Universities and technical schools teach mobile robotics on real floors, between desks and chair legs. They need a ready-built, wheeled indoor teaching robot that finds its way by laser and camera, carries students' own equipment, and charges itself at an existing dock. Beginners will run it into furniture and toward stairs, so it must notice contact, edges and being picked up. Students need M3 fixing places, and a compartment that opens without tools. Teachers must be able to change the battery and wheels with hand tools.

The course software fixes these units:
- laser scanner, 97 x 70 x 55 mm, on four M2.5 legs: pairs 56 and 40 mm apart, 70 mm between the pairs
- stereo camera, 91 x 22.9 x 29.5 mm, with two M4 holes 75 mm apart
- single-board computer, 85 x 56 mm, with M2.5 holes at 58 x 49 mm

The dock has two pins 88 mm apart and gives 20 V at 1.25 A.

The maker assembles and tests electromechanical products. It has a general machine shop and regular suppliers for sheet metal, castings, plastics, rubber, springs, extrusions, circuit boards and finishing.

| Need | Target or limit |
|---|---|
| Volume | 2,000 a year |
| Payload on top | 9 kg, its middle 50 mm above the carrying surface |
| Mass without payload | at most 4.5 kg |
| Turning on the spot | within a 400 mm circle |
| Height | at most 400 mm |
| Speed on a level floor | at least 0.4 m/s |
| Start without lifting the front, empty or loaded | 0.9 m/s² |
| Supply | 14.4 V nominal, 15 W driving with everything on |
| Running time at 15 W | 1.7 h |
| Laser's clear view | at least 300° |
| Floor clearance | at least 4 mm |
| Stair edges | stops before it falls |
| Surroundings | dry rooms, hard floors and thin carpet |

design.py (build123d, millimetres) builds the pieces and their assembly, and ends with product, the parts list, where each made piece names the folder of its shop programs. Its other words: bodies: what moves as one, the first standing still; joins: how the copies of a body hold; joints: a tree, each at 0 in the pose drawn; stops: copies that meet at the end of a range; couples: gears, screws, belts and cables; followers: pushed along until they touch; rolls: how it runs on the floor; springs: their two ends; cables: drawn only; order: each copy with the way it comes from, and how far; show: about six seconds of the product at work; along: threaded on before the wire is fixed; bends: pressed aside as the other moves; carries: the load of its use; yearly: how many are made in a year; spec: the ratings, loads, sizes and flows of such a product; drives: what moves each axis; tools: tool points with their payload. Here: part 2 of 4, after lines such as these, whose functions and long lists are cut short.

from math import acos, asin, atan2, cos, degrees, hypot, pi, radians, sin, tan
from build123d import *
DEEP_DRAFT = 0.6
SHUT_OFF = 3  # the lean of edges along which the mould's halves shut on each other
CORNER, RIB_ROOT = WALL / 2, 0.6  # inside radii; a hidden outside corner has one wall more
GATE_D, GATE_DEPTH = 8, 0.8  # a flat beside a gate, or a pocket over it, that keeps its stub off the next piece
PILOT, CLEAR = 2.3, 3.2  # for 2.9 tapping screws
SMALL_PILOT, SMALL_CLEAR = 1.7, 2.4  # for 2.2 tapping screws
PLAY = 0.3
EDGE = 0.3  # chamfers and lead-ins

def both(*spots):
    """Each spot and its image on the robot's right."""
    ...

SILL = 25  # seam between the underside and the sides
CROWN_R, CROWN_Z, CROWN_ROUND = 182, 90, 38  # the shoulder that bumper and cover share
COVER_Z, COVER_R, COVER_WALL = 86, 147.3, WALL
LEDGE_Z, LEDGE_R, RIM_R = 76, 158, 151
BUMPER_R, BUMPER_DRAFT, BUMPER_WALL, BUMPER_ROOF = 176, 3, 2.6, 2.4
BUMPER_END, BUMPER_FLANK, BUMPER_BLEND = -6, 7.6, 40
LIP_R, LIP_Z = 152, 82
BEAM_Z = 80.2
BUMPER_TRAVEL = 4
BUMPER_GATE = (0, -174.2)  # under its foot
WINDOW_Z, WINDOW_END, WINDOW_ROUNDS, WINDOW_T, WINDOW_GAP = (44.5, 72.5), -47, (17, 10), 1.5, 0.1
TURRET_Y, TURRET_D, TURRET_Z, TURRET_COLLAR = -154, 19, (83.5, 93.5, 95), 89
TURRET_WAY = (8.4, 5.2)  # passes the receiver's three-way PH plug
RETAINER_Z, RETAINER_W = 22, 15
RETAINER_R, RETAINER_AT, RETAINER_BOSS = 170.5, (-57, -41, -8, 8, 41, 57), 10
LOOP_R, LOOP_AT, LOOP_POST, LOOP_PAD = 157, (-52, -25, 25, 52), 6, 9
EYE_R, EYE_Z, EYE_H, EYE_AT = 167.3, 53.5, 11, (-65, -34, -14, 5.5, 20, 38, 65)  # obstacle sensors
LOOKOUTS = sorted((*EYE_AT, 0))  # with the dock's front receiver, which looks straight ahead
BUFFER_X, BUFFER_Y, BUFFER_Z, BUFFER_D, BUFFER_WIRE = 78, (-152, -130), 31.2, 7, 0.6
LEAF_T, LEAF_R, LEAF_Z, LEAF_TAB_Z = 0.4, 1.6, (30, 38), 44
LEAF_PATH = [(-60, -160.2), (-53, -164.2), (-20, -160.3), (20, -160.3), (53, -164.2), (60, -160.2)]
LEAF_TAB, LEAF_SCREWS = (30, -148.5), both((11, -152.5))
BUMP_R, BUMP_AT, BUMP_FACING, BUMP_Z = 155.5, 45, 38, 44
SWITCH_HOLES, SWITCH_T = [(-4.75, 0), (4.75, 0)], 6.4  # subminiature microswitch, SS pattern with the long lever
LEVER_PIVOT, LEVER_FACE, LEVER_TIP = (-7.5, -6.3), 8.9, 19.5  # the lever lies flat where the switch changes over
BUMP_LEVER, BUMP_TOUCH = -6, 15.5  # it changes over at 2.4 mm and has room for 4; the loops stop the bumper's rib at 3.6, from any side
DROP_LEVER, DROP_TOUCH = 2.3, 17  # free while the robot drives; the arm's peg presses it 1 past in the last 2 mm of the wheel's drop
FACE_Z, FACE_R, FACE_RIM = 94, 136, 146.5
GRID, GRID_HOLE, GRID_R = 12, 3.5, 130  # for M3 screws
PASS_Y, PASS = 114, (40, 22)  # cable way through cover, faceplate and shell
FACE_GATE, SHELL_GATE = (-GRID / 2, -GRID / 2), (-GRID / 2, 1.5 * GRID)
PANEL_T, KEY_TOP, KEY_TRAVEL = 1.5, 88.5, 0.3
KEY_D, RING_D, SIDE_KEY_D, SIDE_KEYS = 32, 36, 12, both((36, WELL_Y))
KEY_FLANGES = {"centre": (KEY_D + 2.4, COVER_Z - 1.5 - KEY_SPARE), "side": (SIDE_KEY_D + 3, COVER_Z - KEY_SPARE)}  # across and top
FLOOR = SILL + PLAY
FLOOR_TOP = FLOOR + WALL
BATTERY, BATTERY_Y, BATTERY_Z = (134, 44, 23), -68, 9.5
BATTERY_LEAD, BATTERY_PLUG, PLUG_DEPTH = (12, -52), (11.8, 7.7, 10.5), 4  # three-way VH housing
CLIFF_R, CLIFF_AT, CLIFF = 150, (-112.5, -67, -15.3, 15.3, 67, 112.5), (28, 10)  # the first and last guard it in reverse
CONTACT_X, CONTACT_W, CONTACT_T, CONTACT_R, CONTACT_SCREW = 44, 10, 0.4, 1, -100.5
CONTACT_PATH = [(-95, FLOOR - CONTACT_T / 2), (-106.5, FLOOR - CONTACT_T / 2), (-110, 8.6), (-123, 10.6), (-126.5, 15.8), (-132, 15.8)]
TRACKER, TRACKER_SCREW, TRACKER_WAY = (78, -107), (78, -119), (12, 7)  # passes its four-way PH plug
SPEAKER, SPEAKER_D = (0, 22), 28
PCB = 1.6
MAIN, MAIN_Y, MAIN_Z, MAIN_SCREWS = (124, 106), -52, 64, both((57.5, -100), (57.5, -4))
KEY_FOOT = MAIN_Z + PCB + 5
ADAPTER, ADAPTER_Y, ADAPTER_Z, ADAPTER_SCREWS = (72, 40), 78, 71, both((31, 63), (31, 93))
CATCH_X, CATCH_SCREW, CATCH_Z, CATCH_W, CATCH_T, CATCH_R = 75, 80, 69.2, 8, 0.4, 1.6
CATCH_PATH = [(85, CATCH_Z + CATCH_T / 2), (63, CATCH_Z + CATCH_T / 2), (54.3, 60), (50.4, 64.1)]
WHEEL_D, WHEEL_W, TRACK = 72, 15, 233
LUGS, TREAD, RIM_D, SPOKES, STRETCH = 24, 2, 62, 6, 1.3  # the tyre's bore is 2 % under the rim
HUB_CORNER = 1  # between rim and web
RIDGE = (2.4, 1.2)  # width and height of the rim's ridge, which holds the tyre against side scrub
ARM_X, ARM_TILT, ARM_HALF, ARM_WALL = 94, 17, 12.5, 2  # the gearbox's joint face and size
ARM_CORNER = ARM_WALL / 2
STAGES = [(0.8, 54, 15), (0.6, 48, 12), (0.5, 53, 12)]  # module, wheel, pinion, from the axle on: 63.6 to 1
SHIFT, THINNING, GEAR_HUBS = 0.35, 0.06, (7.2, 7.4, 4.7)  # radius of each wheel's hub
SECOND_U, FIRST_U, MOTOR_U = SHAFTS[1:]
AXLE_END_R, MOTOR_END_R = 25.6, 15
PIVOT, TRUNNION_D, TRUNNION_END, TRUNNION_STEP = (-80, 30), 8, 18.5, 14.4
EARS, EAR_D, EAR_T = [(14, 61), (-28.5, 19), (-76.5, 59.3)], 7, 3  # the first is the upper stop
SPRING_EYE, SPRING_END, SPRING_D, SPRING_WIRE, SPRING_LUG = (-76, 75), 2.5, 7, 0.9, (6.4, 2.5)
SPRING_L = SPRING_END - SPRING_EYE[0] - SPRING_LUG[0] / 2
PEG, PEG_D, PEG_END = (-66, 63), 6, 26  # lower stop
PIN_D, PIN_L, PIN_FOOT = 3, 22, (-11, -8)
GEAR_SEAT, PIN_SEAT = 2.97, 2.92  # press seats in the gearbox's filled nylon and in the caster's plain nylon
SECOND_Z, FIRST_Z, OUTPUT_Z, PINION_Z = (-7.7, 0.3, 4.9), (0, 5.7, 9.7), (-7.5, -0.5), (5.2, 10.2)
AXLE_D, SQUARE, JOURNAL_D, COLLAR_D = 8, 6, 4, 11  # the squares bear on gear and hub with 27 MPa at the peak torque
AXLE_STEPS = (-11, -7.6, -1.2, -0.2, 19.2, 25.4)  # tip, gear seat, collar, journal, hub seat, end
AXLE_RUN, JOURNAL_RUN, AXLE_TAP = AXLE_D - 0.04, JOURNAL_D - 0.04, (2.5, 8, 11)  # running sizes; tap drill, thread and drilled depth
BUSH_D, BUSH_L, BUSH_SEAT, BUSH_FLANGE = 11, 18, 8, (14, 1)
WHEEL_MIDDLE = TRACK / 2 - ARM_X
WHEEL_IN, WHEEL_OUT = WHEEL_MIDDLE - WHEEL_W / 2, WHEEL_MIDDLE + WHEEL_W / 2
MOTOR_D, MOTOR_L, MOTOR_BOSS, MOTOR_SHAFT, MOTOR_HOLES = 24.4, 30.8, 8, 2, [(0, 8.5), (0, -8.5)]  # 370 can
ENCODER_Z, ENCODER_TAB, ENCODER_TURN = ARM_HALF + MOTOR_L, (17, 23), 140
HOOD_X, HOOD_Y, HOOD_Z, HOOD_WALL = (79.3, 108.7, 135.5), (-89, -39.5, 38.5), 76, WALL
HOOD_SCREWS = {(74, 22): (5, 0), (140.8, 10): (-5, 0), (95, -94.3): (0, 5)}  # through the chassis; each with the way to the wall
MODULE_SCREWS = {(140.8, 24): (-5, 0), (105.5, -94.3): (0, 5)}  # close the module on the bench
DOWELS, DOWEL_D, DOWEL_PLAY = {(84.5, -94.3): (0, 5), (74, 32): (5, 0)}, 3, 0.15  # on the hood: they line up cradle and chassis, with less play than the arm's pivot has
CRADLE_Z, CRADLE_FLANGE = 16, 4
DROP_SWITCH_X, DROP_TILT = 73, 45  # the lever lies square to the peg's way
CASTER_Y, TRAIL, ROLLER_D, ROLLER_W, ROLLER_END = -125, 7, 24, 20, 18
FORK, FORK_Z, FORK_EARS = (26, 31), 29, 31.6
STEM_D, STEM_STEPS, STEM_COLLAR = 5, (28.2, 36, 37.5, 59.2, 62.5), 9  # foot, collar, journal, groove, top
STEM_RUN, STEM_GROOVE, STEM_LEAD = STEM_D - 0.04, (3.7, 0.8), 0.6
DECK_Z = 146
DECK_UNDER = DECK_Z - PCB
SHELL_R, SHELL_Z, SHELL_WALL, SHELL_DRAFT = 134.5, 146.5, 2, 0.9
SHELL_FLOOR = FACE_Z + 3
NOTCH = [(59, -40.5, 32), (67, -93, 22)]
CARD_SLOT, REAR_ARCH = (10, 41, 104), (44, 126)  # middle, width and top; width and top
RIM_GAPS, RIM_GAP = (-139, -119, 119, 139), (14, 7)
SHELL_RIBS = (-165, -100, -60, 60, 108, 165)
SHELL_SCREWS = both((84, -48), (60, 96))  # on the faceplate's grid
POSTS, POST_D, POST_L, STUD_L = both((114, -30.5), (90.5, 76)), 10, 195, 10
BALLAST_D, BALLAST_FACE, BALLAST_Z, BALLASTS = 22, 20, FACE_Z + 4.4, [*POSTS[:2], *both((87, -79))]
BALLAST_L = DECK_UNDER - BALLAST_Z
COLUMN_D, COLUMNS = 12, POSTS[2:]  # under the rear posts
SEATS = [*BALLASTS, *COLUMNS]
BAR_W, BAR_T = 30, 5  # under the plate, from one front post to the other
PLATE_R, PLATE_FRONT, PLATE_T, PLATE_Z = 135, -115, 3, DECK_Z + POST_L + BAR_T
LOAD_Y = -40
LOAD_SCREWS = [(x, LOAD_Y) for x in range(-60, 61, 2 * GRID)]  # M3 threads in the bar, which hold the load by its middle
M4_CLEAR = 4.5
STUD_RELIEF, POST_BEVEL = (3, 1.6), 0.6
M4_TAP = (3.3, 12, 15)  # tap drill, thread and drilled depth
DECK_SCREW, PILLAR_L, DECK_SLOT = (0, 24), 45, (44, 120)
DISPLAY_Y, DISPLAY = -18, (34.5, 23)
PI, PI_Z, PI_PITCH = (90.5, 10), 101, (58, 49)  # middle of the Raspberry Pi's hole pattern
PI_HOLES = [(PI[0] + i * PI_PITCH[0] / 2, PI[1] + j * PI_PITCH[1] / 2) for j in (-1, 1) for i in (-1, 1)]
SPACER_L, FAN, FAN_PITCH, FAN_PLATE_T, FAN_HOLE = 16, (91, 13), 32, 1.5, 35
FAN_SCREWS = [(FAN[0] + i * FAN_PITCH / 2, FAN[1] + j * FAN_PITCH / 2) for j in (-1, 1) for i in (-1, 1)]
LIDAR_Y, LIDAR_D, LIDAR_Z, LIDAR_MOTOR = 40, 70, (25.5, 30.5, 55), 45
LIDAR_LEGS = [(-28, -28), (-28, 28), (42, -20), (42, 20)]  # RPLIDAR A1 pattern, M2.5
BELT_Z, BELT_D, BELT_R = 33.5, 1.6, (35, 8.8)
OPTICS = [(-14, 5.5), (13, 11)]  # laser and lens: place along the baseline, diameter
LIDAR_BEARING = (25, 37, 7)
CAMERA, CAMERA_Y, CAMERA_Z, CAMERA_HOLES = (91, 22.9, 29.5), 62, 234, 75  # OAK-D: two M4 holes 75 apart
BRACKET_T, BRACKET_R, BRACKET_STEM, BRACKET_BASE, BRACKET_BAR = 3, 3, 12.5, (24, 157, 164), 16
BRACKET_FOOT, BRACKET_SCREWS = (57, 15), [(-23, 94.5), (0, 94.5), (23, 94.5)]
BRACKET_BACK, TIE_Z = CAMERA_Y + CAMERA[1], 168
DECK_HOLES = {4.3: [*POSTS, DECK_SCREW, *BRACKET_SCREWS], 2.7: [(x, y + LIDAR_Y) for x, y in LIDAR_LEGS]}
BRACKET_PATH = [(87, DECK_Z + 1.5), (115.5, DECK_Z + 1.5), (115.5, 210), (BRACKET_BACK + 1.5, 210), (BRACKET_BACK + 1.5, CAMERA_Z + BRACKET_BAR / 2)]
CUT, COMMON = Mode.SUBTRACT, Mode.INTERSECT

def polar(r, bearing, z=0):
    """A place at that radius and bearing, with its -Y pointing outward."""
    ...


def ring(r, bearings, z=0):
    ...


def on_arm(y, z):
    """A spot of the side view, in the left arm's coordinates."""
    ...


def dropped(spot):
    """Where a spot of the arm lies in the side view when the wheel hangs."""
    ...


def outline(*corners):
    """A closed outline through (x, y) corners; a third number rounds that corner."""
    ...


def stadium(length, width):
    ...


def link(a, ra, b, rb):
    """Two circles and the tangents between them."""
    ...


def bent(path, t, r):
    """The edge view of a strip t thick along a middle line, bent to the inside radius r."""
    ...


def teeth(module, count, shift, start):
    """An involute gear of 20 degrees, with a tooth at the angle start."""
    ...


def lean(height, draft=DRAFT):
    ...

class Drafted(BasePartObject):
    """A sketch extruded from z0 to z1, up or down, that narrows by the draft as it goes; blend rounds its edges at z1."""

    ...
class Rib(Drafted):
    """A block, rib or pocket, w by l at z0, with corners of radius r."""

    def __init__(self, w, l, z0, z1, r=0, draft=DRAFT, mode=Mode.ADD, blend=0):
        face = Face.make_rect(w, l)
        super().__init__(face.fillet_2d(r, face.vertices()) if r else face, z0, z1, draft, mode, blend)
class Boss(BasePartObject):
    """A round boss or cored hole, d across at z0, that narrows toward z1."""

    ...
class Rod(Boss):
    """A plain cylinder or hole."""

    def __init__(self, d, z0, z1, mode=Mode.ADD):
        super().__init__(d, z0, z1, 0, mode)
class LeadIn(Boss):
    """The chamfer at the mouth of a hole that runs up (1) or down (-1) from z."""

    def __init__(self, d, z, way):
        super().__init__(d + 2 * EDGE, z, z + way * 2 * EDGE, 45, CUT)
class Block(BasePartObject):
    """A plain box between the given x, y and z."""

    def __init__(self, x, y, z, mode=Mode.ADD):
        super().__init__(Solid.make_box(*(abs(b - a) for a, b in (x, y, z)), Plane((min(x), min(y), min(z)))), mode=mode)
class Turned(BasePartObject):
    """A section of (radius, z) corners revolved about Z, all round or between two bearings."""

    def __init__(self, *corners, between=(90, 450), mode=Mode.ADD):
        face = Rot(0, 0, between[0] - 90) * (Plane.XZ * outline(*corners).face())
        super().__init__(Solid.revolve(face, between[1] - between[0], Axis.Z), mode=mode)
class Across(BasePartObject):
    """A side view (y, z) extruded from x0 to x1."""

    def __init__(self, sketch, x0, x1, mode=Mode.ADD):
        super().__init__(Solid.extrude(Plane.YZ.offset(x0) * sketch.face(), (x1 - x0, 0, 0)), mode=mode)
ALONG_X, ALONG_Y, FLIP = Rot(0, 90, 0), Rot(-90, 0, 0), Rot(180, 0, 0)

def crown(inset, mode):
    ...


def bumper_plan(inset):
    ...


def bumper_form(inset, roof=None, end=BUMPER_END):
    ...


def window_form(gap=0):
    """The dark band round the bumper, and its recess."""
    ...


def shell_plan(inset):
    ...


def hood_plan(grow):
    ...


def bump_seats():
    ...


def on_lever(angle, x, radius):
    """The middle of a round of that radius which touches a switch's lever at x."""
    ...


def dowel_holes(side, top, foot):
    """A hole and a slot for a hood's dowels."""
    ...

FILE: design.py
def gate_flat(r):
    """The flat for the gate, on the front of a flange of that radius."""
    Block((-r, r), (-2 * r, GATE_DEPTH - r), (0, KEY_TOP), CUT)


def make_light_ring():
    """A light pipe from the six LEDs; its step traps the centre key."""
    r, bore, seat, foot = RING_D / 2, KEY_D / 2 + 0.15, COVER_Z - 1.5, MAIN_Z + PCB + 3
    with BuildPart() as light:
        Turned((bore, seat), (bore, KEY_TOP - 1), (r, KEY_TOP - 1), (r, COVER_Z), (r + 3.5, COVER_Z), (r + 3.5, seat), (r + 1.3, seat), (r + 1.1, foot), (r - 0.3, foot), (r - 0.5, seat))
        gate_flat(r + 3.5)
    return light.part


def key(d, flange, top):
    """A key cap on a stem; its flange lies under the face at top."""
    with BuildPart() as cap:
        Boss(d, top, KEY_TOP)
        chamfer(cap.edges().sort_by(Axis.Z)[-1], 0.4)
        Rod(flange, top - 1.5, top)
        Boss(d - 3.4, top - 1.5, KEY_TOP - 1.8, mode=CUT, blend=0.9)
        Boss(4, KEY_TOP - 1.8, KEY_FOOT, DEEP_DRAFT)
    return cap.part


def make_centre_key():
    flange, top = KEY_FLANGES["centre"]
    with BuildPart() as cap:
        add(key(KEY_D, flange, top))
        gate_flat(flange / 2)
    return cap.part


def make_side_key():
    return key(SIDE_KEY_D, *KEY_FLANGES["side"])


def make_contact():
    with BuildPart() as contact:
        Across(bent(CONTACT_PATH, CONTACT_T, CONTACT_R), -CONTACT_W / 2, CONTACT_W / 2)
        with Locations((0, CONTACT_SCREW)):
            Rod(CLEAR, SILL - 1, FLOOR, CUT)
    return contact.part


def make_drawer_catch():
    with BuildPart() as catch:
        Across(bent(CATCH_PATH, CATCH_T, CATCH_R), -CATCH_W / 2, CATCH_W / 2)
        with Locations((0, CATCH_SCREW)):
            Rod(CLEAR, CATCH_Z, CATCH_Z + 1, CUT)
    return catch.part


def board(plan, holes, d):
    with BuildPart() as bare:
        extrude(plan, amount=PCB, dir=(0, 0, 1))
        with Locations(holes):
            Rod(d, 0, PCB, CUT)
    return bare.part


def board_plan(size, y):
    with BuildSketch() as plan:
        with Locations((0, y)):
            RectangleRounded(*size, 3)
    return plan.sketch


def make_main_board():
    return board(board_plan(MAIN, MAIN_Y), MAIN_SCREWS, CLEAR)


def make_adapter_board():
    return board(board_plan(ADAPTER, ADAPTER_Y), ADAPTER_SCREWS, CLEAR)


# ======== Bumper

def eye_apertures(bearings=LOOKOUTS):
    """The sensors' openings, each square to the slide that forms it."""
    with BuildPart() as holes:
        for bearing in bearings:
            turn = 90 * round(bearing / 90)
            with Locations(Pos(polar(BUMPER_R - 3.5, bearing, EYE_Z + EYE_H / 2).position) * Rot(0, 0, turn) * ALONG_Y):
                Rib(14 * cos(radians(bearing - turn)), 8, -8, 8, r=2, draft=0)
    return holes.part


def bumper_hollow():
    """The room under the bumper, less its lip and the beam between the front loops, which bridges the dock receiver's seat."""
    with BuildPart() as hollow:
        add(bumper_form(BUMPER_WALL, BUMPER_ROOF, end=0))
        Boss(2 * LIP_R + 4.4, CROWN_Z, LIP_Z, mode=CUT)
        fillet(hollow.edges().filter_by(GeomType.CIRCLE).group_by(Axis.Z)[-1], BUMPER_ROOF / 2)
        Turned((LOOP_R, BEAM_Z), (LOOP_R + 2.2, BEAM_Z), (LOOP_R + 2.35, CROWN_Z), (LOOP_R - 0.15, CROWN_Z), between=LOOP_AT[1:3], mode=CUT)
        fillet([edge for edge in hollow.edges(Select.LAST) if edge.length > LOOP_R / 4 and edge.center().Z > LIP_Z], RIB_ROOT)
    return hollow.part


def make_bumper():
    loops = [Pos(place.position) * Pos(0, -BUMPER_TRAVEL / 2) for place in ring(LOOP_R, LOOP_AT)]
    loop = LOOP_POST + BUMPER_TRAVEL + 0.06
    with BuildPart() as bumper:
        add(bumper_form(0))
        add(bumper_hollow(), mode=CUT)
        with BuildPart():
            # the dock receiver's seat
            with Locations((0, TURRET_Y)):
                Boss(TURRET_D + 4, CROWN_Z, LIP_Z)
            # loops round the cover's posts: they centre the bumper at rest, and let it float once it is hit
            with Locations(loops):
                Boss(loop + 3.2, CROWN_Z, LEDGE_Z + 0.1)
            # bosses for the sensors and the retainer
            with Locations(ring(EYE_R, LOOKOUTS)):
                Boss(5.4, CROWN_Z, EYE_Z + EYE_H)
                Boss(SMALL_PILOT + 0.05, EYE_Z + EYE_H, CROWN_Z, DEEP_DRAFT, CUT)
            with Locations(ring(RETAINER_R + 1.5, RETAINER_AT)):
                Rib(5.4, 8.4, SILL + RETAINER_BOSS, SILL, r=2.6)
            with Locations(ring(RETAINER_R, RETAINER_AT)):
                Rod(SMALL_PILOT, SILL, SILL + RETAINER_BOSS, CUT)
            # ribs that work the switches
            touch = on_lever(BUMP_LEVER, BUMP_TOUCH, 0.8)
            nib = 0.8 + lean(CROWN_Z - BUMP_Z - SWITCH_T + 1.4, DEEP_DRAFT)
            with Locations([place * Pos(side * touch.X, touch.Y) for place, side in zip(bump_seats(), (1, -1))]):
                Drafted(link((0, 0), nib, (0, -10), nib), CROWN_Z, BUMP_Z, DEEP_DRAFT)
            # blades that seat the buffer springs
            nose, tongue = BUFFER_Y[0], BUFFER_D / 2 - 1.1
            blade = outline((nose - 8, SILL), (nose, SILL), (nose, BUFFER_Z - tongue), (nose + 2.5, BUFFER_Z - tongue + 0.5), (nose + 2.5, BUFFER_Z + tongue - 0.5), (nose, BUFFER_Z + tongue), (nose, BUFFER_Z + 5), (nose - 8, BUFFER_Z + 5))
            with Locations(both((BUFFER_X, 0))):
                Across(blade, -0.8, 0.8)
            add(bumper_form(1.1), mode=COMMON)
        with BuildPart(mode=CUT):  # the loops' hollows
            with Locations(loops):
                Boss(loop, LEDGE_Z + 0.1, CROWN_Z)
            crown(BUMPER_ROOF, COMMON)
        Boss(2 * LIP_R + 0.4, CROWN_Z + 1, LIP_Z, mode=CUT)
        with Locations((0, TURRET_Y)):
            Boss(TURRET_D + 3.6, LIP_Z, TURRET_COLLAR)
            Boss(TURRET_D + 0.4, CROWN_Z, TURRET_Z[0], mode=CUT)
            Rib(*TURRET_WAY, LIP_Z, TURRET_Z[0], r=0.5, draft=0, mode=CUT)
        with Locations((0, TURRET_Y - TURRET_D / 2 + 1.5)):  # pocket for the lens's gate stub
            Rib(3.6, 3, TURRET_Z[0], TURRET_Z[0] - GATE_DEPTH, r=1, mode=CUT)
        add(window_form(), mode=CUT)
        add(eye_apertures(), mode=CUT)
    return bumper.part


def make_window():
    return window_form(WINDOW_GAP)


def retainer_pocket():
    """The room for the bumper's gate stub."""
    with BuildPart() as pocket:
        with Locations(Pos(BUMPER_GATE) * Pos(0, 1)):
            Rib(GATE_D + 3, 4.2, SILL, SILL - GATE_DEPTH, r=1, draft=30)
    return pocket.part


def make_retainer():
    with BuildPart() as arc:
        Drafted(bumper_plan(0), SILL, RETAINER_Z, 30)
        Drafted(bumper_plan(RETAINER_W), RETAINER_Z, SILL, 0, CUT)
        Block((-200, 200), (BUMPER_END, 50), (0, SILL), CUT)
        add(retainer_pocket(), mode=CUT)
        with Locations(ring(RETAINER_R, RETAINER_AT)):
            Rod(4.7, RETAINER_Z, RETAINER_Z + 1.7, CUT)
            Rod(SMALL_CLEAR, RETAINER_Z, SILL, CUT)
    return arc.part


def make_turret_lens():
    """Its cone turns the dock's beam from any side down to the receiver."""
    (foot, top, _), r = TURRET_Z, TURRET_D / 2
    with BuildPart() as lens:
        Turned((r - 1.7, foot), (r, foot), (r - 0.15, top), (r - 1.9, top), (0.5, top - 4), (0, top - 4), (0, top - 5.7), (1, top - 5.7), (r - 2.8, top - 2.3), (r - 1.85, top - 2.3))
    return lens.part


def make_turret_cap():
    (_, seat, top), r = TURRET_Z, TURRET_D / 2
    with BuildPart() as cap:
        Turned((0, seat - 0.8), (r - 3.6, seat - 0.8), (r - 2.1, seat), (r + 0.2, seat), (r + 0.2, top, 0.6), (0, top))
    return cap.part


def make_leaf_spring():
    (low, high), (width, end), y = LEAF_Z, LEAF_TAB, LEAF_PATH[2][1]
    with BuildPart() as leaf:
        Drafted(bent(LEAF_PATH, LEAF_T, LEAF_R), low, high, 0)
        Across(bent([(y, low), (y, LEAF_TAB_Z + LEAF_T / 2), (end, LEAF_TAB_Z + LEAF_T / 2)], LEAF_T, LEAF_R), -width / 2, width / 2)
        with Locations(LEAF_SCREWS):
            Rod(SMALL_CLEAR, LEAF_TAB_Z, LEAF_TAB_Z + 1, CUT)
    return leaf.part


def tube(d, bore, length):
    with BuildPart() as part:
        Rod(d, 0, length)
        Rod(bore, 0, length, CUT)
    return part.part


def make_buffer_spring():
    return tube(BUFFER_D, BUFFER_D - 2 * BUFFER_WIRE, BUFFER_Y[1] - BUFFER_Y[0])


# ======== Wheel modules

def make_wheel_spring():
    return tube(SPRING_D, SPRING_D - 2 * SPRING_WIRE, SPRING_L)


def gearbox_plan(inset):
    with BuildSketch() as plan:
        add(link((0, 0), AXLE_END_R, (MOTOR_U, 0), MOTOR_END_R))
        add(link((MOTOR_U, 0), MOTOR_END_R - 4, on_arm(*PIVOT), 6.5))
        fillet(plan.vertices().sort_by_distance((MOTOR_U - 6, 16))[0], 4)
        fillet(plan.vertices().sort_by_distance((MOTOR_U + 12, 9))[0], 4)
        if inset:
            offset(amount=-inset)
    return plan.sketch


def gearbox_half(way, ear):
    """One shell of the gearbox, with its trunnion and ears; way is 1 outboard and -1 inboard."""
    inner = way * (ARM_HALF - ARM_WALL)
    with BuildPart() as half:
        Drafted(gearbox_plan(0), 0, way * ARM_HALF, blend=ARM_CORNER + ARM_WALL)
        for spot in (Vector(on_arm(*at)) for at in EARS):
            root = Vector(min(max(spot.X, 0), MOTOR_U), 0)
            Drafted(link(spot, EAR_D / 2, spot + (root - spot).normalized() * 6, EAR_D / 2), 0, way * ear)
        Drafted(gearbox_plan(ARM_WALL), 0, inner, mode=CUT, blend=ARM_CORNER)
        with Locations(on_arm(*PIVOT)):
            Boss(TRUNNION_D + 2.4 + 2 * lean(ARM_WALL), inner, way * TRUNNION_STEP)
            Boss(TRUNNION_D, way * TRUNNION_STEP, way * TRUNNION_END)
            Boss(4.4, 0, way * (TRUNNION_END - 1.8), mode=CUT)
    return half.part


def make_left_case():
    inner, eye = ARM_HALF - ARM_WALL, on_arm(*SPRING_EYE)
    with BuildPart() as case:
        add(gearbox_half(1, 8))
        Drafted(link(eye, SPRING_LUG[0] / 2, on_arm(*EARS[2]), EAR_D / 2 - 0.4), 0, SPRING_LUG[1], 0)
        with Locations(eye):
            Rod(2.4, 0, ARM_HALF, CUT)
        # seat of the axle's bush
        Boss(BUSH_D + 4.4, inner, 0)
        Boss(BUSH_D + 4.4, ARM_HALF, BUSH_L)
        Rod(BUSH_D - 0.06, 0, BUSH_L, CUT)
        Boss(BUSH_D + 0.25, 0, BUSH_L - BUSH_SEAT, DEEP_DRAFT, CUT)
        LeadIn(BUSH_D, BUSH_L, -1)
        # seats of the gear pins
        with Locations((SECOND_U, 0)):
            Boss(6.2, inner, SECOND_Z[2] + 0.2)
            Rod(GEAR_SEAT, 0, PIN_FOOT[0] + PIN_L, CUT)
            LeadIn(GEAR_SEAT, SECOND_Z[2] + 0.2, 1)
        with Locations((FIRST_U, 0)):
            Boss(6.2, inner, FIRST_Z[2] + 0.2)
            Boss(6.2, ARM_HALF, PIN_FOOT[1] + PIN_L + 1.3)
            Rod(GEAR_SEAT, 0, PIN_FOOT[1] + PIN_L, CUT)
            LeadIn(GEAR_SEAT, FIRST_Z[2] + 0.2, 1)
        # motor face
        with Locations((MOTOR_U, 0)):
            Rod(MOTOR_BOSS + 0.1, 0, ARM_HALF, CUT)
            with Locations(MOTOR_HOLES):
                Rod(CLEAR, inner, ARM_HALF, CUT)
        with Locations([on_arm(*at) for at in EARS]):
            Rod(SMALL_PILOT, 0, ARM_HALF, CUT)
    return case.part


def make_left_lid():
    inner = ARM_WALL - ARM_HALF
    with BuildPart() as lid:
        add(gearbox_half(-1, EAR_T))
        Boss(JOURNAL_D + 4.4, inner, AXLE_STEPS[1] - 0.2)
        Rod(JOURNAL_D + 0.1, AXLE_STEPS[0] - 0.3, 0, CUT)
        LeadIn(JOURNAL_D + 0.1, AXLE_STEPS[1] - 0.2, -1)
        with Locations((SECOND_U, 0)):
            Boss(6.2, inner, SECOND_Z[0] - 0.2)
            Rod(PIN_D + 0.05, PIN_FOOT[0] - 0.3, 0, CUT)
            LeadIn(PIN_D, SECOND_Z[0] - 0.2, -1)
        with Locations((FIRST_U, 0)):
            Boss(6.2, inner, FIRST_Z[0] - 0.2)
            Rod(PIN_D + 0.05, PIN_FOOT[1] - 0.3, 0, CUT)
            LeadIn(PIN_D, FIRST_Z[0] - 0.2, -1)
            Boss(2.6, -ARM_HALF, inner, mode=CUT)
        with Locations(on_arm(*PEG)):  # the lower stop, which also works the drop switch
            Boss(PEG_D + 0.2 + 2 * lean(ARM_WALL, DEEP_DRAFT), inner, -PEG_END, DEEP_DRAFT)
            Boss(2.6, -PEG_END, -ARM_HALF, mode=CUT)
        with Locations([on_arm(*at) for at in EARS]):
            Rod(SMALL_CLEAR, -ARM_HALF, 0, CUT)
    return lid.part


def make_right_case():
    with BuildPart() as case:
        add(make_left_case().mirror(Plane.XZ))
    return case.part


def make_right_lid():
    with BuildPart() as lid:
        add(make_left_lid().mirror(Plane.XZ))
    return lid.part


def wheel_teeth(stage):
    module, count, _ = STAGES[stage]
    return teeth(module, count, -SHIFT, 180 / count)


def pinion_teeth(stage):
    module, _, count = STAGES[stage]
    return teeth(module, count, SHIFT, 180)


def gear_web(stage, z0, z1):
    """Hollows both faces of a wheel down to a web."""
    (module, count, _), hub = STAGES[stage], GEAR_HUBS[stage]
    rim, middle = module * (count / 2 - 1.6) - 1.6, (z0 + z1) / 2
    for face, floor in ((z0, middle - 1), (z1, middle + 1)):
        Turned((hub, face), (rim, face), (rim - 0.2, floor), (hub + 0.2, floor), mode=CUT)


def running_bore(z0, z1):
    """A bore that runs on a pin, cored from both ends."""
    for face in (z0, z1):
        Boss(PIN_D + 0.1 + lean(z1 - z0, DEEP_DRAFT), face, (z0 + z1) / 2, DEEP_DRAFT, CUT)


def compound_gear(stage, levels):
    """The wheel of a stage with the pinion of the stage nearer the axle."""
    foot, step, top = levels
    with BuildPart() as gear:
        Drafted(wheel_teeth(stage), step, top, 0)
        gear_web(stage, step, top)
        Drafted(pinion_teeth(stage - 1), foot, step, 0)
        running_bore(foot, top)
    return gear.part


def make_first_gear():
    return compound_gear(2, FIRST_Z)


def make_second_gear():
    return compound_gear(1, SECOND_Z)


def square_seat(mouth, floor):
    """A seat for one of the axle's squares, with its lead-in."""
    side = SQUARE + 0.06
    Rib(side, side, mouth, floor, r=0.5, draft=0, mode=CUT)
    Rib(side + 2 * EDGE, side + 2 * EDGE, mouth, mouth + (EDGE if floor > mouth else -EDGE), r=0.5 + EDGE, draft=45, mode=CUT)


def make_output_gear():
    with BuildPart() as gear:
        Drafted(wheel_teeth(0), *OUTPUT_Z, 0)
        gear_web(0, *OUTPUT_Z)
        Rod(COLLAR_D + 1, AXLE_STEPS[2], OUTPUT_Z[1], CUT)
        square_seat(AXLE_STEPS[2], OUTPUT_Z[0])
    return gear.part

def make_pinion():
    with BuildPart() as pinion:
        Drafted(pinion_teeth(2), *PINION_Z, 0)
        Rod(MOTOR_SHAFT, *PINION_Z, CUT)
    return pinion.part


def make_axle():
    tip, seat, collar, journal, hub, end = AXLE_STEPS
    r, pin, c = AXLE_RUN / 2, JOURNAL_RUN / 2, EDGE
    with BuildPart() as axle:
        Turned((0, tip), (pin - c, tip), (pin, tip + c), (pin, seat), (r - c, seat), (r, seat + c), (r, collar), (COLLAR_D / 2, collar), (COLLAR_D / 2, journal), (r, journal), (r, end - c), (r - c, end), (0, end))
        for z in ((seat, collar), (hub, end)):
            with PolarLocations(SQUARE / 2 + 1, 4):
                Rib(2, AXLE_D, *z, draft=0, mode=CUT)
        Rod(3, end - AXLE_TAP[1], end, CUT)
        Rod(AXLE_TAP[0], end - AXLE_TAP[2], end, CUT)
    return axle.part


def make_bush():
    r, bore, (flange, t), c = BUSH_D / 2, AXLE_D / 2, BUSH_FLANGE, EDGE
    with BuildPart() as bush:
        Turned((bore, 0), (r - c, 0), (r, c), (r, BUSH_L), (flange / 2, BUSH_L), (flange / 2, BUSH_L + t), (bore, BUSH_L + t))
    return bush.part


def rim_keys(d):
    """The ridge round a rim of that diameter, and the keys across it that drive the tyre."""
    width, height = RIDGE
    with BuildPart() as keys:
        for face, way in ((WHEEL_IN, -1), (WHEEL_OUT, 1)):
            Boss(d + 2 * height, WHEEL_MIDDLE, WHEEL_MIDDLE + way * width / 2)
            with PolarLocations(d / 2 - 0.2, 2 * SPOKES, 15):
                Rib(2.2, 2.4, WHEEL_MIDDLE, face)
    return keys.part


def make_hub():
    web = AXLE_STEPS[5]
    with BuildPart() as hub:
        for face in (WHEEL_IN, WHEEL_OUT):
            Boss(RIM_D, WHEEL_MIDDLE, face)
        add(rim_keys(RIM_D))
        Boss(RIM_D - 4.4, WHEEL_IN, web, mode=CUT, blend=HUB_CORNER)
        Boss(RIM_D - 4.6, WHEEL_OUT, web + 2, mode=CUT, blend=HUB_CORNER)
        Boss(AXLE_D + 4.6, web, AXLE_STEPS[4])
        with PolarLocations(RIM_D / 4 + 1.7, SPOKES):
            Rib(RIM_D / 2 - 6.9, 1.5, web, AXLE_STEPS[4] + 0.8)
        square_seat(AXLE_STEPS[4], web)
        Rod(CLEAR, web, WHEEL_OUT, CUT)
    return hub.part


def make_tyre():
    with BuildPart() as tyre:
        Rod(WHEEL_D, WHEEL_IN, WHEEL_OUT)
        chamfer(tyre.edges().filter_by(GeomType.CIRCLE), 0.8)
        for face, start in ((WHEEL_IN, 0), (WHEEL_OUT, 180 / LUGS)):  # two staggered rows of lugs
            with PolarLocations(WHEEL_D / 2, LUGS, start):
                Rib(2 * TREAD, 3.6, face, WHEEL_MIDDLE, r=0.8, mode=CUT)
        Boss(RIM_D - STRETCH, WHEEL_IN, WHEEL_OUT, mode=CUT)
        add(rim_keys(RIM_D - STRETCH), mode=CUT)
    return tyre.part


def encoder_plan():
    with BuildSketch() as plan:
        Circle(MOTOR_D / 2 - 0.2)
        with Locations((ENCODER_TAB[1] / 2, 0)):
            RectangleRounded(ENCODER_TAB[1], ENCODER_TAB[0], 1.5)
        fillet([v for v in plan.vertices() if abs(hypot(v.X, v.Y) - MOTOR_D / 2) < 1 and v.X > 0 and abs(v.Y) > 1], 2)
    return plan.sketch


def make_encoder_board():
    return board(encoder_plan(), [(0, 0)], 7)


def hood_notches():
    """Where the motor and the peg swing through the hood's walls. The rear edge of the peg's notch is the lower stop."""
    end, foot, top = dropped(PEG), PIVOT[1], PEG[1] + PEG_D / 2 + 1.5
    front, stop, taper = PEG[0] - PEG_D / 2 - 3.2, end.X + PEG_D / 2 + 0.05 + lean(end.Y - foot, SHUT_OFF), lean(top - foot, SHUT_OFF)
    with BuildPart() as notches:
        Across(outline((front, foot), (stop, foot), (stop - taper, top, 10), (front + taper, top, 4)), HOOD_X[0] - 6, HOOD_X[0] + 3)
        Drafted(hood_plan(5), foot, HOOD_Z, SHUT_OFF, COMMON)
        with Locations((HOOD_X[1] + 19, -48.1)):
            Rib(44, 51, foot, HOOD_Z - 6, r=3, draft=SHUT_OFF)
    return notches.part


def trunnion_seats(d, end=TRUNNION_END + 0.2):
    with BuildPart() as seats:
        with Locations(Pos(ARM_X, *PIVOT) * ALONG_X):
            Rod(d, -end, end)
    return seats.part


def drop_switch_place(side):
    """Both switches lie with the lever's tip ahead and down; Z runs to the robot's left."""
    y, z, _ = dropped(PEG) + on_lever(DROP_LEVER, DROP_TOUCH, PEG_D / 2).rotate(Axis.Z, DROP_TILT)
    return Plane((side * (DROP_SWITCH_X - SWITCH_T / 2) - SWITCH_T / 2, y, z), (0, -cos(radians(DROP_TILT)), -sin(radians(DROP_TILT))), (1, 0, 0)).location


def drop_screws(side):
    """Where the switch's screws enter the hood's bosses, with Z pointing inboard."""
    spots = [(drop_switch_place(side) * Pos(spot)).position for spot in SWITCH_HOLES]
    return [Pos(side * DROP_SWITCH_X, spot.Y, spot.Z) * Rot(0, -side * 90, 0) for spot in spots]


def make_left_hood():
    foot, roof = PIVOT[1], HOOD_Z - HOOD_WALL
    switch = drop_screws(1)
    spring_x = ARM_X + SPRING_LUG[1] / 2
    with BuildPart() as hood:
        Drafted(hood_plan(HOOD_WALL), foot, HOOD_Z, DEEP_DRAFT, blend=CORNER + HOOD_WALL)
        with Locations((HOOD_X[0] - 0.7, PEG[0] + 13)):  # bridges the peg's notch
            Rib(2.4, 64, roof - CORNER, COVER_Z - COVER_WALL - 1)
        fillet(hood.edges().sort_by_distance((HOOD_X[0] + 0.5, PEG[0], HOOD_Z))[0], CORNER)
        add(trunnion_seats(TRUNNION_D + 4.4))
        for lugs, height in ((HOOD_SCREWS | MODULE_SCREWS, 11), (DOWELS, HOOD_WALL)):
            for spot, way in lugs.items():
                Drafted(link(spot, 3.2, Vector(spot) + Vector(way), 3.2), foot, foot + height)
        with Locations(switch):
            Boss(5.2, DROP_SWITCH_X - HOOD_X[0], 0)
        Block((0, 200), (-200, 200), (0, foot), CUT)
        Drafted(hood_plan(0), foot, roof, DEEP_DRAFT, CUT, CORNER)
        with Locations(*DOWELS):
            Boss(DOWEL_D, foot, FLOOR + 0.5, DEEP_DRAFT)
            Boss(DOWEL_D - 2 * lean(foot - FLOOR - 0.5, DEEP_DRAFT), FLOOR + 0.5, FLOOR, 35)
        # upper stop, which carries the robot's weight, and a rib under the payload's
        with Locations((ARM_X - 2, EARS[0][0])):
            Rib(27, 2.6, roof, EARS[0][1] + EAR_D / 2)
        root = [edge for edge in hood.edges(Select.LAST) if abs(edge.center().Y - EARS[0][0]) < HOOD_WALL and edge.length < 27]
        fillet([edge for edge in root if edge.center().Z > roof - CORNER or edge.center().X < HOOD_X[0] + CORNER], 1)
        with Locations((HOOD_X[2] - 16.5, -22)):
            Rib(34, 1.6, roof, roof - 6)
        add(hood_notches(), mode=CUT)
        add(trunnion_seats(TRUNNION_D + 0.2), mode=CUT)
        # the spring's slot, and the eye for its hook
        with Locations((spring_x, SPRING_END - 42)):
            Rib(SPRING_D + 1.6, 84, roof, HOOD_Z, r=1, draft=0, mode=CUT)
        with Locations((spring_x, SPRING_END + 4.5)):
            Rod(3.5, roof, HOOD_Z, CUT)
        with Locations(*HOOD_SCREWS, *MODULE_SCREWS):
            Rod(PILOT, foot, foot + 9.3, CUT)
            LeadIn(PILOT, foot, 1)
        with Locations(switch):
            Rod(SMALL_PILOT, -8, 0, CUT)
    return hood.part


def make_left_cradle():
    top = PIVOT[1]
    with BuildPart() as cradle:
        Drafted(hood_plan(CRADLE_FLANGE), FLOOR_TOP, top, 0)
        with Locations(*HOOD_SCREWS, *MODULE_SCREWS, *DOWELS):
            Rod(8, FLOOR_TOP, top)
        Drafted(hood_plan(HOOD_WALL), FLOOR_TOP, CRADLE_Z)
        add(trunnion_seats(TRUNNION_D + 4.4))
        Block((0, 200), (-200, 200), (top, HOOD_Z), CUT)
        Drafted(hood_plan(0.25), CRADLE_Z, top, mode=CUT)
        add(trunnion_seats(TRUNNION_D + 0.2), mode=CUT)
        add(dowel_holes(1, top, FLOOR_TOP), mode=CUT)
        with Locations(*HOOD_SCREWS, *MODULE_SCREWS):
            Rod(CLEAR, FLOOR_TOP, top, CUT)
    return cradle.part


def make_right_hood():
    with BuildPart() as hood:
        add(make_left_hood().mirror(Plane.YZ))
    return hood.part


def make_right_cradle():
    with BuildPart() as cradle:
        add(make_left_cradle().mirror(Plane.YZ))
    return cradle.part


# ======== Caster

def fork_room(grow=0):
    with BuildPart() as room:
        with Locations((0, TRAIL)):
            Rib(ROLLER_W + 1.2 + 2 * grow, ROLLER_D + 2.8 + 2 * grow, 0, FORK_Z - 2.2 + grow, r=4 + grow, draft=DEEP_DRAFT)
    return room.part


def make_caster_fork():
    axle = Pos(0, TRAIL, ROLLER_D / 2) * ALONG_X
    with BuildPart() as fork:
        with Locations((0, TRAIL)):
            Rib(*FORK, ROLLER_D / 2, FORK_Z, r=6.5)
        fillet(fork.edges().group_by(Axis.Z)[-1], 2)
        with Locations(axle):
            Rod(9, -FORK_EARS / 2, FORK_EARS / 2)
        add(fork_room(), mode=CUT)
        Boss(STEM_D + 4.6, FORK_Z, STEM_STEPS[1])
        Rod(STEM_D - 0.06, STEM_STEPS[0] - 0.2, STEM_STEPS[1], CUT)
        LeadIn(STEM_D, STEM_STEPS[1], -1)
        with Locations(axle):
            Rod(PIN_SEAT, 0.8 - FORK_EARS / 2, FORK_EARS / 2, CUT)  # the far ear has a shoulder that stops the pin
            Rod(PIN_SEAT - 1, -FORK_EARS / 2, 0, CUT)
            LeadIn(PIN_SEAT, FORK_EARS / 2, -1)
    return fork.part


def make_caster_roller():
    r, end, half = ROLLER_D / 2, ROLLER_END / 2, ROLLER_W / 2
    with BuildPart() as roller:
        with BuildSketch(Plane.XZ):
            with BuildLine():
                ThreePointArc((end, -half), (r, 0), (end, half))
                Polyline((end, half), (0, half), (0, -half), (end, -half))
            make_face()
        revolve(axis=Axis.Z)
        for way in (1, -1):
            Turned((3.6, way * half), (end - 1.1, way * half), (end - 1.25, way), (3.75, way), mode=CUT)
        running_bore(-half, half)
    return roller.part


def make_caster_stem():
    foot, collar, journal, groove, top = STEM_STEPS
    r, run, c, (neck, width) = STEM_D / 2, STEM_RUN / 2, EDGE, STEM_GROOVE
    with BuildPart() as stem:
        Turned((0, foot), (r - c, foot), (r, foot + c), (r, collar), (STEM_COLLAR / 2, collar), (STEM_COLLAR / 2, journal), (run, journal), (run, groove), (neck / 2, groove),
               (neck / 2, groove + width), (run, groove + width), (run, top - STEM_LEAD), (run - STEM_LEAD, top), (0, top))
    return stem.part


# ======== Shell and tower

def shell_rooms(grow=0):
    """What the shell's underside hollows out: the seats of the ballast screws, and a pocket for the faceplate's gate stub."""
    with BuildPart() as rooms:
        with Locations(FACE_GATE):
            Boss(GATE_D + 2 * grow, FACE_Z, FACE_Z + GATE_DEPTH + grow, 30)
        with Locations(SEATS):
            Boss(8.4 + 2 * grow, FACE_Z, BALLAST_Z - 2 + grow)
    return rooms.part


def shell_doors():
    """The memory card's slot in the left side, and the cable arch at the rear."""
    with BuildPart() as doors:
        with Locations((SHELL_R + 1, CARD_SLOT[0])):
            Rib(20, CARD_SLOT[1] + 0.4, FACE_Z, CARD_SLOT[2], draft=SHUT_OFF)
        with Locations((0, PASS_Y - PASS[1] / 2 + 20)):
            Rib(REAR_ARCH[0] + 1.2, 40, FACE_Z, REAR_ARCH[1], r=3, draft=SHUT_OFF)
    return doors.part


def make_shell():
    with BuildPart() as shell:
        Drafted(shell_plan(-lean(SHELL_Z - FACE_Z, SHELL_DRAFT)), FACE_Z, SHELL_Z, SHELL_DRAFT)
        Drafted(shell_plan(SHELL_WALL), SHELL_Z, SHELL_FLOOR, DEEP_DRAFT, CUT, CORNER)
        # ribs that carry the deck
        with Locations(*ring(SHELL_R - 4.5, SHELL_RIBS), *[Pos(x, NOTCH[0][1] + 4.5) for x in (-24, 24)]):
            Rib(2.2, 7, SHELL_FLOOR, DECK_UNDER, draft=DEEP_DRAFT)
        add(shell_rooms(2))
        with Locations(DECK_SCREW):
            Boss(8, SHELL_FLOOR, DECK_UNDER - PILLAR_L)
            Rod(4, SHELL_FLOOR, DECK_UNDER, CUT)
        for spots, d in ((POSTS[:2], BALLAST_D), (COLUMNS, COLUMN_D)):  # three ribs centre what stands under each post
            with Locations(spots):
                with PolarLocations(d / 2 + 1.8, 3, 90):
                    Rib(3, 1.5, SHELL_FLOOR, BALLAST_Z + 2.4)
        with Locations(SHELL_SCREWS):
            Boss(6.5, SHELL_FLOOR, SHELL_FLOOR + 7)
        with Locations(PI_HOLES):
            Boss(7, SHELL_FLOOR, PI_Z)
            Rod(3.5, SHELL_FLOOR - 0.8, PI_Z, CUT)
        add(shell_rooms(), mode=CUT)
        add(shell_doors(), mode=CUT)
        with Locations(ring(SHELL_R, RIM_GAPS)):
            Rib(RIM_GAP[0], 10, SHELL_Z, SHELL_Z - RIM_GAP[1], mode=CUT)
        with Locations(SEATS):
            Rod(M4_CLEAR, FACE_Z, BALLAST_Z, CUT)
        with Locations(SHELL_SCREWS):
            Rod(PILOT, FACE_Z, SHELL_FLOOR + 7, CUT)
    return shell.part


def deck_plan():
    width, front = DECK_SLOT
    with BuildSketch() as plan:
        add(shell_plan(SHELL_WALL + PLAY))
        add(outline((-width / 2, front, 3), (width / 2, front, 3), (width / 2, 150), (-width / 2, 150)), mode=CUT)
    return plan.sketch


def make_deck():
    """The interface board is the shell's lid."""
    with BuildPart() as deck:
        extrude(deck_plan(), amount=PCB, dir=(0, 0, 1))
        for d, spots in DECK_HOLES.items():
            with Locations(spots):
                Rod(d, 0, PCB, CUT)
    return deck.part


def tapped_m4(face, way):
    Rod(4, face, face + way * M4_TAP[1], CUT)
    Rod(M4_TAP[0], face, face + way * M4_TAP[2], CUT)


def standoff(d, bevel):
    """A round from the shell's floor to the deck, tapped at both ends."""
    with BuildPart() as block:
        Rod(d, 0, BALLAST_L)
        chamfer(block.edges().filter_by(GeomType.CIRCLE), bevel)
        tapped_m4(0, 1)
        tapped_m4(BALLAST_L, -1)
    return block.part


def make_ballast():
    return standoff(BALLAST_D, (BALLAST_D - BALLAST_FACE) / 2)


def make_column():
    return standoff(COLUMN_D, EDGE)


def make_post():
    r, c, (neck, width) = POST_D / 2, POST_BEVEL, STUD_RELIEF
    with BuildPart() as post:
        Turned((0, -STUD_L), (1.5, -STUD_L), (2, 0.5 - STUD_L), (2, -width), (neck / 2, -width), (neck / 2, 0), (r - c, 0), (r, c), (r, POST_L - c), (r - c, POST_L), (0, POST_L))
        tapped_m4(POST_L, -1)
    return post.part


def make_payload_plate():
    with BuildPart() as plate:
        with BuildSketch() as plan:
            Circle(PLATE_R)
            with Locations((0, PLATE_FRONT - 25)):
                Rectangle(2 * PLATE_R, 50, mode=CUT)
            fillet([v for v in plan.vertices() if v.Y < PLATE_FRONT + 1], 2)
            with Locations(POSTS):
                Circle(M4_CLEAR / 2, mode=CUT)
            with Locations(LOAD_SCREWS):
                Circle(GRID_HOLE / 2, mode=CUT)
        extrude(amount=PLATE_T)
    return plate.part


def make_payload_bar():
    """Carries the load between the front posts; its middle line lies under the load's."""
    with BuildPart() as bar:
        with Locations((0, LOAD_Y)):
            Rib(2 * POSTS[0][0] + 14, BAR_W, 0, BAR_T, r=3, draft=0)
        with Locations(POSTS[:2]):
            Rod(M4_CLEAR, 0, BAR_T, CUT)
        with Locations(LOAD_SCREWS):
            Rod(3, 0, BAR_T, CUT)
    return bar.part


def make_plate_spacer():
    """Levels the plate on the rear posts."""
    return tube(POST_D, M4_CLEAR, BAR_T)


def make_fan_plate():
    (x0, y), (x1, _) = PI_HOLES[2:]
    with BuildPart() as plate:
        with BuildSketch():
            add(outline((x0 - 4, y + 4, 3), (x0 - 4, y - 5, 3), (FAN[0] - 21, FAN[1] - 21, 3), (FAN[0] + 21, FAN[1] - 21, 3), (x1 + 4, y - 5, 3), (x1 + 4, y + 4, 3)))
            with Locations(FAN):
                Circle(FAN_HOLE / 2, mode=CUT)
            with Locations(FAN_SCREWS):
                Circle(CLEAR / 2, mode=CUT)
            with Locations(PI_HOLES[2:]):
                Circle(1.4, mode=CUT)
        extrude(amount=FAN_PLATE_T)
    return plate.part


def bracket_edge(foot, base, neck, bar, top):
    """One side of the camera bracket, as (half width, height, corner radius), at the given heights."""
    stem, wide, end = BRACKET_STEM / 2, BRACKET_BASE[0] / 2, CAMERA_HOLES / 2 + BRACKET_BAR / 2
    return [(wide, foot), (wide, base, 3), (stem, neck, 3), (stem, bar, 1.5), (end, bar, 7.5), (end, top, 7.5)]


def make_camera_bracket():
    edge = bracket_edge(DECK_Z, *BRACKET_BASE[1:], CAMERA_Z - BRACKET_BAR / 2, CAMERA_Z + BRACKET_BAR / 2)
    front = outline(*edge, *[(-x, *rest) for x, *rest in edge[::-1]])
    (width, depth), toe = BRACKET_FOOT, BRACKET_PATH[0][0]
    with BuildPart() as bracket:
        Across(bent(BRACKET_PATH, BRACKET_T, BRACKET_R), -50, 50)
        extrude(Plane.XZ * front, amount=150, dir=(0, 1, 0), mode=COMMON)
        with Locations((0, toe + depth / 2)):
            Rib(width, depth, DECK_Z, DECK_Z + BRACKET_T, r=3, draft=0)
        with Locations(BRACKET_SCREWS):
            Rod(M4_CLEAR, DECK_Z, DECK_Z + BRACKET_T, CUT)
        with Locations([Pos(side * CAMERA_HOLES / 2, BRACKET_BACK, CAMERA_Z) * ALONG_Y for side in (1, -1)]):
            Rod(M4_CLEAR, 0, BRACKET_T, CUT)
    return bracket.part


# ======== Bought units

def make_motor():
    with BuildPart() as motor:
        Rod(MOTOR_D, 0, MOTOR_L)
        chamfer(motor.edges().filter_by(GeomType.CIRCLE), 0.6)
        Rod(MOTOR_BOSS, -1.7, 0)
        Rod(6.4, MOTOR_L, MOTOR_L + 2)
        Rod(MOTOR_SHAFT + 0.06, -2, MOTOR_L + 2, CUT)
        Rod(MOTOR_D - 7, 5.5, MOTOR_L - 4, CUT)
        with Locations(MOTOR_HOLES):
            Rod(3, 0, 4.5, CUT)
    return motor.part


def make_rotor():
    with BuildPart() as rotor:
        Rod(MOTOR_SHAFT, PINION_Z[0] - ARM_HALF, MOTOR_L + 6.5)
        Rod(MOTOR_SHAFT + 0.04, *(z - ARM_HALF for z in PINION_Z))  # knurled end
        Rod(MOTOR_D - 8, 5.7, MOTOR_L - 4.2)
    return rotor.part


def make_magnet_disc():
    return tube(13, MOTOR_SHAFT - 0.03, 2.5)


def make_microswitch():
    x, y = LEVER_PIVOT
    with BuildPart() as body:
        Block((-9.9, 9.9), (-7.3, 2.9), (0, SWITCH_T))
        Block((x - 0.9, x + 0.9), (-7.3, y + 0.9), (1.35, 5.05), CUT)  # the lever's seat
        with Locations(LEVER_PIVOT):
            Rod(1.06, 0.35, SWITCH_T - 0.35, CUT)
        for pin in (-8.1, 0.7, 8.1):
            Block((pin - 0.25, pin + 0.25), (2.9, 6), (1.6, 4.8))
        with Locations(SWITCH_HOLES):
            Rod(SMALL_CLEAR, 0, SWITCH_T, CUT)
    return body.part


def make_switch_lever():
    x, y = LEVER_PIVOT
    with BuildPart() as lever:
        Block((x - 2, LEVER_TIP), (-LEVER_FACE, 0.3 - LEVER_FACE), (1.4, 5))
        Block((x - 0.3, x + 0.3), (-LEVER_FACE, y), (1.4, 5))
        Block((x - 2, x - 1.7), (-LEVER_FACE, -7.7), (1.4, 5))  # heel, which ends its free travel
        with Locations(LEVER_PIVOT):
            Rod(1, 0.4, SWITCH_T - 0.4)
    return lever.part


def make_cliff_sensor():
    width, depth = CLIFF
    with BuildPart() as sensor:
        with Locations((0, -2.5)):
            Rib(width, depth + 5, 12, RETAINER_Z - 0.6, r=3.8, draft=0)
        Across(outline((depth, 9.8), (-depth - 1, 19.2), (-depth - 1, 0), (depth, 0)), -width, width, CUT)
        Block((-0.4, 0.4), (-depth - 1, depth), (0, 19.6), CUT)
        Rib(width, depth, RETAINER_Z - 0.6, FLOOR, r=3.8, draft=0)
        Rib(width - 4, depth - 2, FLOOR, FLOOR_TOP, draft=0)
        Rib(width - 3, depth - 2, FLOOR_TOP, FLOOR_TOP + 2, draft=20)  # barbs
    return sensor.part


def make_obstacle_sensor():
    with BuildPart() as sensor:
        Rib(14, 5.6, 0, EYE_H, r=0.8, draft=0)
        with Locations([Pos(x, 0, EYE_H / 2) * ALONG_Y for x in (-3.8, 3.8)]):
            Boss(4.6, -2.8, -3.8, 30)
        Rod(SMALL_CLEAR, 0, EYE_H, CUT)
    return sensor.part


def make_front_receiver():
    """Two receivers with a fin between them: the dock lies toward the one that sees its beam."""
    with BuildPart() as receiver:
        Rib(12, 5.6, 0, EYE_H, r=0.8, draft=0)
        with Locations([Pos(x, 0, EYE_H / 2) * ALONG_Y for x in (-3.2, 3.2)]):
            Boss(4, -2.8, -3.6, 30)
        Block((-0.4, 0.4), (-4.7, -2.8), (2.5, EYE_H - 2.5))
        Rod(SMALL_CLEAR, 0, EYE_H, CUT)
    return receiver.part


def make_dock_receiver():
    with BuildPart() as receiver:
        Rod(11, 0, 1.6)
        Boss(5, 1.6, 3.8, 20)
    return receiver.part


def make_floor_tracker():
    tab = TRACKER_SCREW[1] - TRACKER[1]
    with BuildPart() as tracker:
        Rib(14, 14, FLOOR, 11, r=2, draft=0)
        Rod(7, 11, 13, CUT)
        Block((-4, 4), (tab - 4, 0), (FLOOR - PCB, FLOOR))
        with Locations((0, tab)):
            Rod(CLEAR, 0, FLOOR, CUT)
    return tracker.part


def make_speaker():
    r = SPEAKER_D / 2
    with BuildPart() as speaker:
        Turned((0, 1.5), (r - 2.5, 0), (r, 0), (r, 2.5), (7, 4), (7, 6), (0, 6))
    return speaker.part


def make_battery():
    with BuildPart() as pack:
        Box(*BATTERY, align=(Align.CENTER, Align.CENTER, Align.MIN))
        fillet(pack.edges().filter_by(Axis.Z), 4)
        chamfer(pack.edges().group_by(Axis.Z)[-1], 1.5)
        with Locations((BATTERY_LEAD[0], BATTERY_LEAD[1] - BATTERY_Y)):
            Rib(BATTERY_PLUG[0], BATTERY_PLUG[1] - 0.04, BATTERY[2], BATTERY[2] - PLUG_DEPTH, r=0.8, draft=0, mode=CUT)
    return pack.part


def make_battery_plug():
    with BuildPart() as plug:
        Rib(*BATTERY_PLUG[:2], 0, BATTERY_PLUG[2], r=0.8, draft=0)
        Rib(BATTERY_PLUG[0] - 2, 3, 0, BATTERY_PLUG[2], draft=0, mode=CUT)  # room of the three crimps
    return plug.part


def make_key_switch():
    with BuildPart() as switch:
        Rib(6, 6, 0, 3.5, draft=0)
        Rod(4.4, 2.5 - KEY_TRAVEL, 3, CUT)
        Rod(3.6, 3, 3.5, CUT)
    return switch.part


def make_key_plunger():
    with BuildPart() as plunger:
        Rod(3.5, 2.5, 5)
        Rod(4.3, 2.5, 3)
    return plunger.part


def make_deck_key():
    with BuildPart() as switch:
        Rib(6, 6, 0, 3.5, r=0.6, draft=0)
        Boss(3.5, 3.5, 5)
        with GridLocations(4.2, 4.2, 2, 2):
            Rod(0.9, 3.5, 3.8)
    return switch.part


def make_led():
    with BuildPart() as led:
        Rib(3.5, 2.8, 0, 1.9, draft=4)
    return led.part


def make_display():
    with BuildPart() as display:
        Rib(*DISPLAY, 0, 0.9, draft=0)
        with Locations((0, 2)):
            Rib(DISPLAY[0], DISPLAY[1] - 4, 0.9, 1.7, draft=0)
            Rib(29.4, 14.7, 1.6, 1.7, draft=0, mode=CUT)
        with Locations((0, -DISPLAY[1] / 2 - 1.5)):  # flexible tail
            Rib(16, 3, 0, 0.3, draft=0)
    return display.part


def make_computer():
    """Raspberry Pi 4, 85 x 56, about the middle of its holes; the card is toward +X."""
    card, far, side = PI_PITCH[0] / 2 + 3.5, PI_PITCH[0] / 2 + 3.5 - 85, 28
    with BuildPart() as pi4:
        with Locations(((card + far) / 2, 0)):
            Rib(85, 2 * side, 0, PCB, r=3, draft=0)
        for y, width, depth, height in ((19, 13.3, 17.5, 16), (1, 13.3, 17.5, 16), (-17.8, 16, 21.3, 13.5)):  # USB and network
            Block((far - 2.5, far - 2.5 + depth), (y - width / 2, y + width / 2), (PCB, PCB + height))
            Block((far - 2.5, far + 6), (y - width / 2 + 1, y + width / 2 - 1), (PCB + 1.5, PCB + height - 1.5), CUT)
        for x, width in ((21.3, 9), (6.5, 6.5), (-7, 6.5)):  # USB-C supply and two screens
            Block((x - width / 2, x + width / 2), (side - 6.3, side + 1.2), (PCB, PCB + 3.2))
        Block((-25.4, 25.4), (-27, -22), (PCB, PCB + 8.5))  # 2 x 20 header
        Block((-4, 11), (-12, 3), (PCB, PCB + 2.4))  # processor
        Block((-18, -8), (-12, 3), (PCB, PCB + 1.1))  # memory
        Block((card - 13, card + 2.5), (-5.5, 5.5), (-1.4, 0))  # card
        with GridLocations(*PI_PITCH, 2, 2):
            Rod(2.7, 0, PCB, CUT)
    return pi4.part


def make_fan():
    with BuildPart() as fan:
        Rib(40, 40, 0, 10, r=3.5, draft=0)
        Rod(38, 0, 10, CUT)
        Rod(19, 0, 9.5)
        with PolarLocations(14.2, 4):
            Rib(10.4, 2.4, 0, 1.5, draft=0)
        with PolarLocations(13.5, 7):
            with Locations(Pos(0, 0, 5.7) * Rot(40, 0, 0)):
                Box(9.4, 8.5, 0.9)
        with GridLocations(FAN_PITCH, FAN_PITCH, 2, 2):
            Rod(3.4, 0, 10, CUT)
    return fan.part


def make_spacer():
    with BuildPart() as spacer:
        with BuildSketch():
            RegularPolygon(2.5, 6, major_radius=False)
        extrude(amount=SPACER_L)
        Rod(2.5, -6, 0)
        Rod(2.5, SPACER_L - 7, SPACER_L, CUT)
    return spacer.part


def make_pillar():
    with BuildPart() as pillar:
        with BuildSketch():
            RegularPolygon(3.5, 6, major_radius=False)
        extrude(amount=-PILLAR_L)
        Rod(4, -M4_TAP[1], 0, CUT)
    return pillar.part


def make_lidar_frame():
    (under, top, _), (_, seat, width) = LIDAR_Z, LIDAR_BEARING
    edge = [(-35, -30.5, 3), (4, -38.5, 70), (61, -16.5, 16)]
    with BuildPart() as frame:
        Drafted(outline(*edge, *[(x, -y, r) for x, y, r in edge[::-1]]), under, top, 0)
        Rod(52, under - 3.3, under)
        with Locations(LIDAR_LEGS):
            Rod(5.5, 0, under)
            Rod(2.5, 0, 7, CUT)
        Rod(seat, top - width, top, CUT)
        Rod(seat - 4, 0, top, CUT)
        with Locations((LIDAR_MOTOR, 0)):
            Rod(7, under, top, CUT)
            with Locations((-3, 13), (-3, -13)):  # slots that set the belt's tension
                Drafted(stadium(9, 3), top - 2, top, 0, CUT)
    return frame.part


def make_lidar_bearing():
    bore, outside, width = LIDAR_BEARING
    return tube(outside, bore + 0.06, width)


def make_lidar_board():
    top = LIDAR_Z[0] - 3.3
    with BuildPart() as pcb:
        Block((-17.5, 28), (-24, 24), (top - 2.6, top))
        Block((14, 20.5), (-12, 12), (top - 5.8, top - 2.6))
        Block((20.5, 26.5), (-8, 8), (top - 10, top - 2.6))
        Block((-14, -6), (18, 24), (top - 5.6, top - 2.6))  # USB socket of the serial adapter
    return pcb.part


def make_lidar_motor():
    with BuildPart() as motor:
        Rod(31.5, LIDAR_Z[0] - 17, LIDAR_Z[0])
        Rod(6.5, LIDAR_Z[0], LIDAR_Z[1])
        Rod(4, LIDAR_Z[0] - 20.5, LIDAR_Z[0] - 17)
        Rod(2.06, LIDAR_Z[0] - 15, LIDAR_Z[1], CUT)
    return motor.part


def belt_groove(r):
    with Locations((0, 0, BELT_Z)):
        Torus(r, BELT_D / 2 + 0.02, mode=CUT)


def make_lidar_pulley():
    with BuildPart() as pulley:
        Rod(2 * BELT_R[1] + 0.8, BELT_Z - 1.6, BELT_Z + 2)
        belt_groove(BELT_R[1])
        Turned((2.5, BELT_Z + 1.4), (7, BELT_Z + 1.4), (7, BELT_Z + 2), (2.5, BELT_Z + 2), mode=CUT)
        Rod(5, LIDAR_Z[1] + 0.2, BELT_Z)
        Rod(2, LIDAR_Z[0] - 15, BELT_Z)
    return pulley.part

def make_lidar_head():
    (_, seat, top), r = LIDAR_Z, LIDAR_D / 2
    with BuildPart() as head:
        Turned((0, seat + 0.3), (r - 2.2, seat + 0.3), (r - 2.2, seat + 1.4), (r, seat + 1.4), (r, BELT_Z + 2), (r - 0.5, top, 0.8), (0, top))
        belt_groove(BELT_R[0])
        Rod(LIDAR_BEARING[0], seat - LIDAR_BEARING[2], seat + 0.5)
        Rod(LIDAR_D - 5, BELT_Z + 2, top - 1.8, CUT)
        Rod(LIDAR_BEARING[0] - 8, 0, BELT_Z + 2, CUT)
        for x, d in OPTICS:
            with Locations(Pos(x, 0, top - 9.5) * ALONG_Y):
                Rod(d + 1, 0, r, CUT)
    return head.part


def make_lidar_optics():
    """Laser, lens and imager on one rigid frame."""
    floor, top = BELT_Z + 2, LIDAR_Z[2] - 3
    with BuildPart() as optics:
        Block((-21, 21), (6, 14), (floor, top))
        Block((-7, 4), (6, 14), (floor, floor + 8), CUT)
        Block((-22, 22), (4.4, 6), (floor + 1, top))
        for x, d in OPTICS:
            with Locations(Pos(x, 0, LIDAR_Z[2] - 9.5) * ALONG_Y):
                Rod(d, 14, 25)
                Rod(d - 2.5, 24, 25, CUT)
    return optics.part
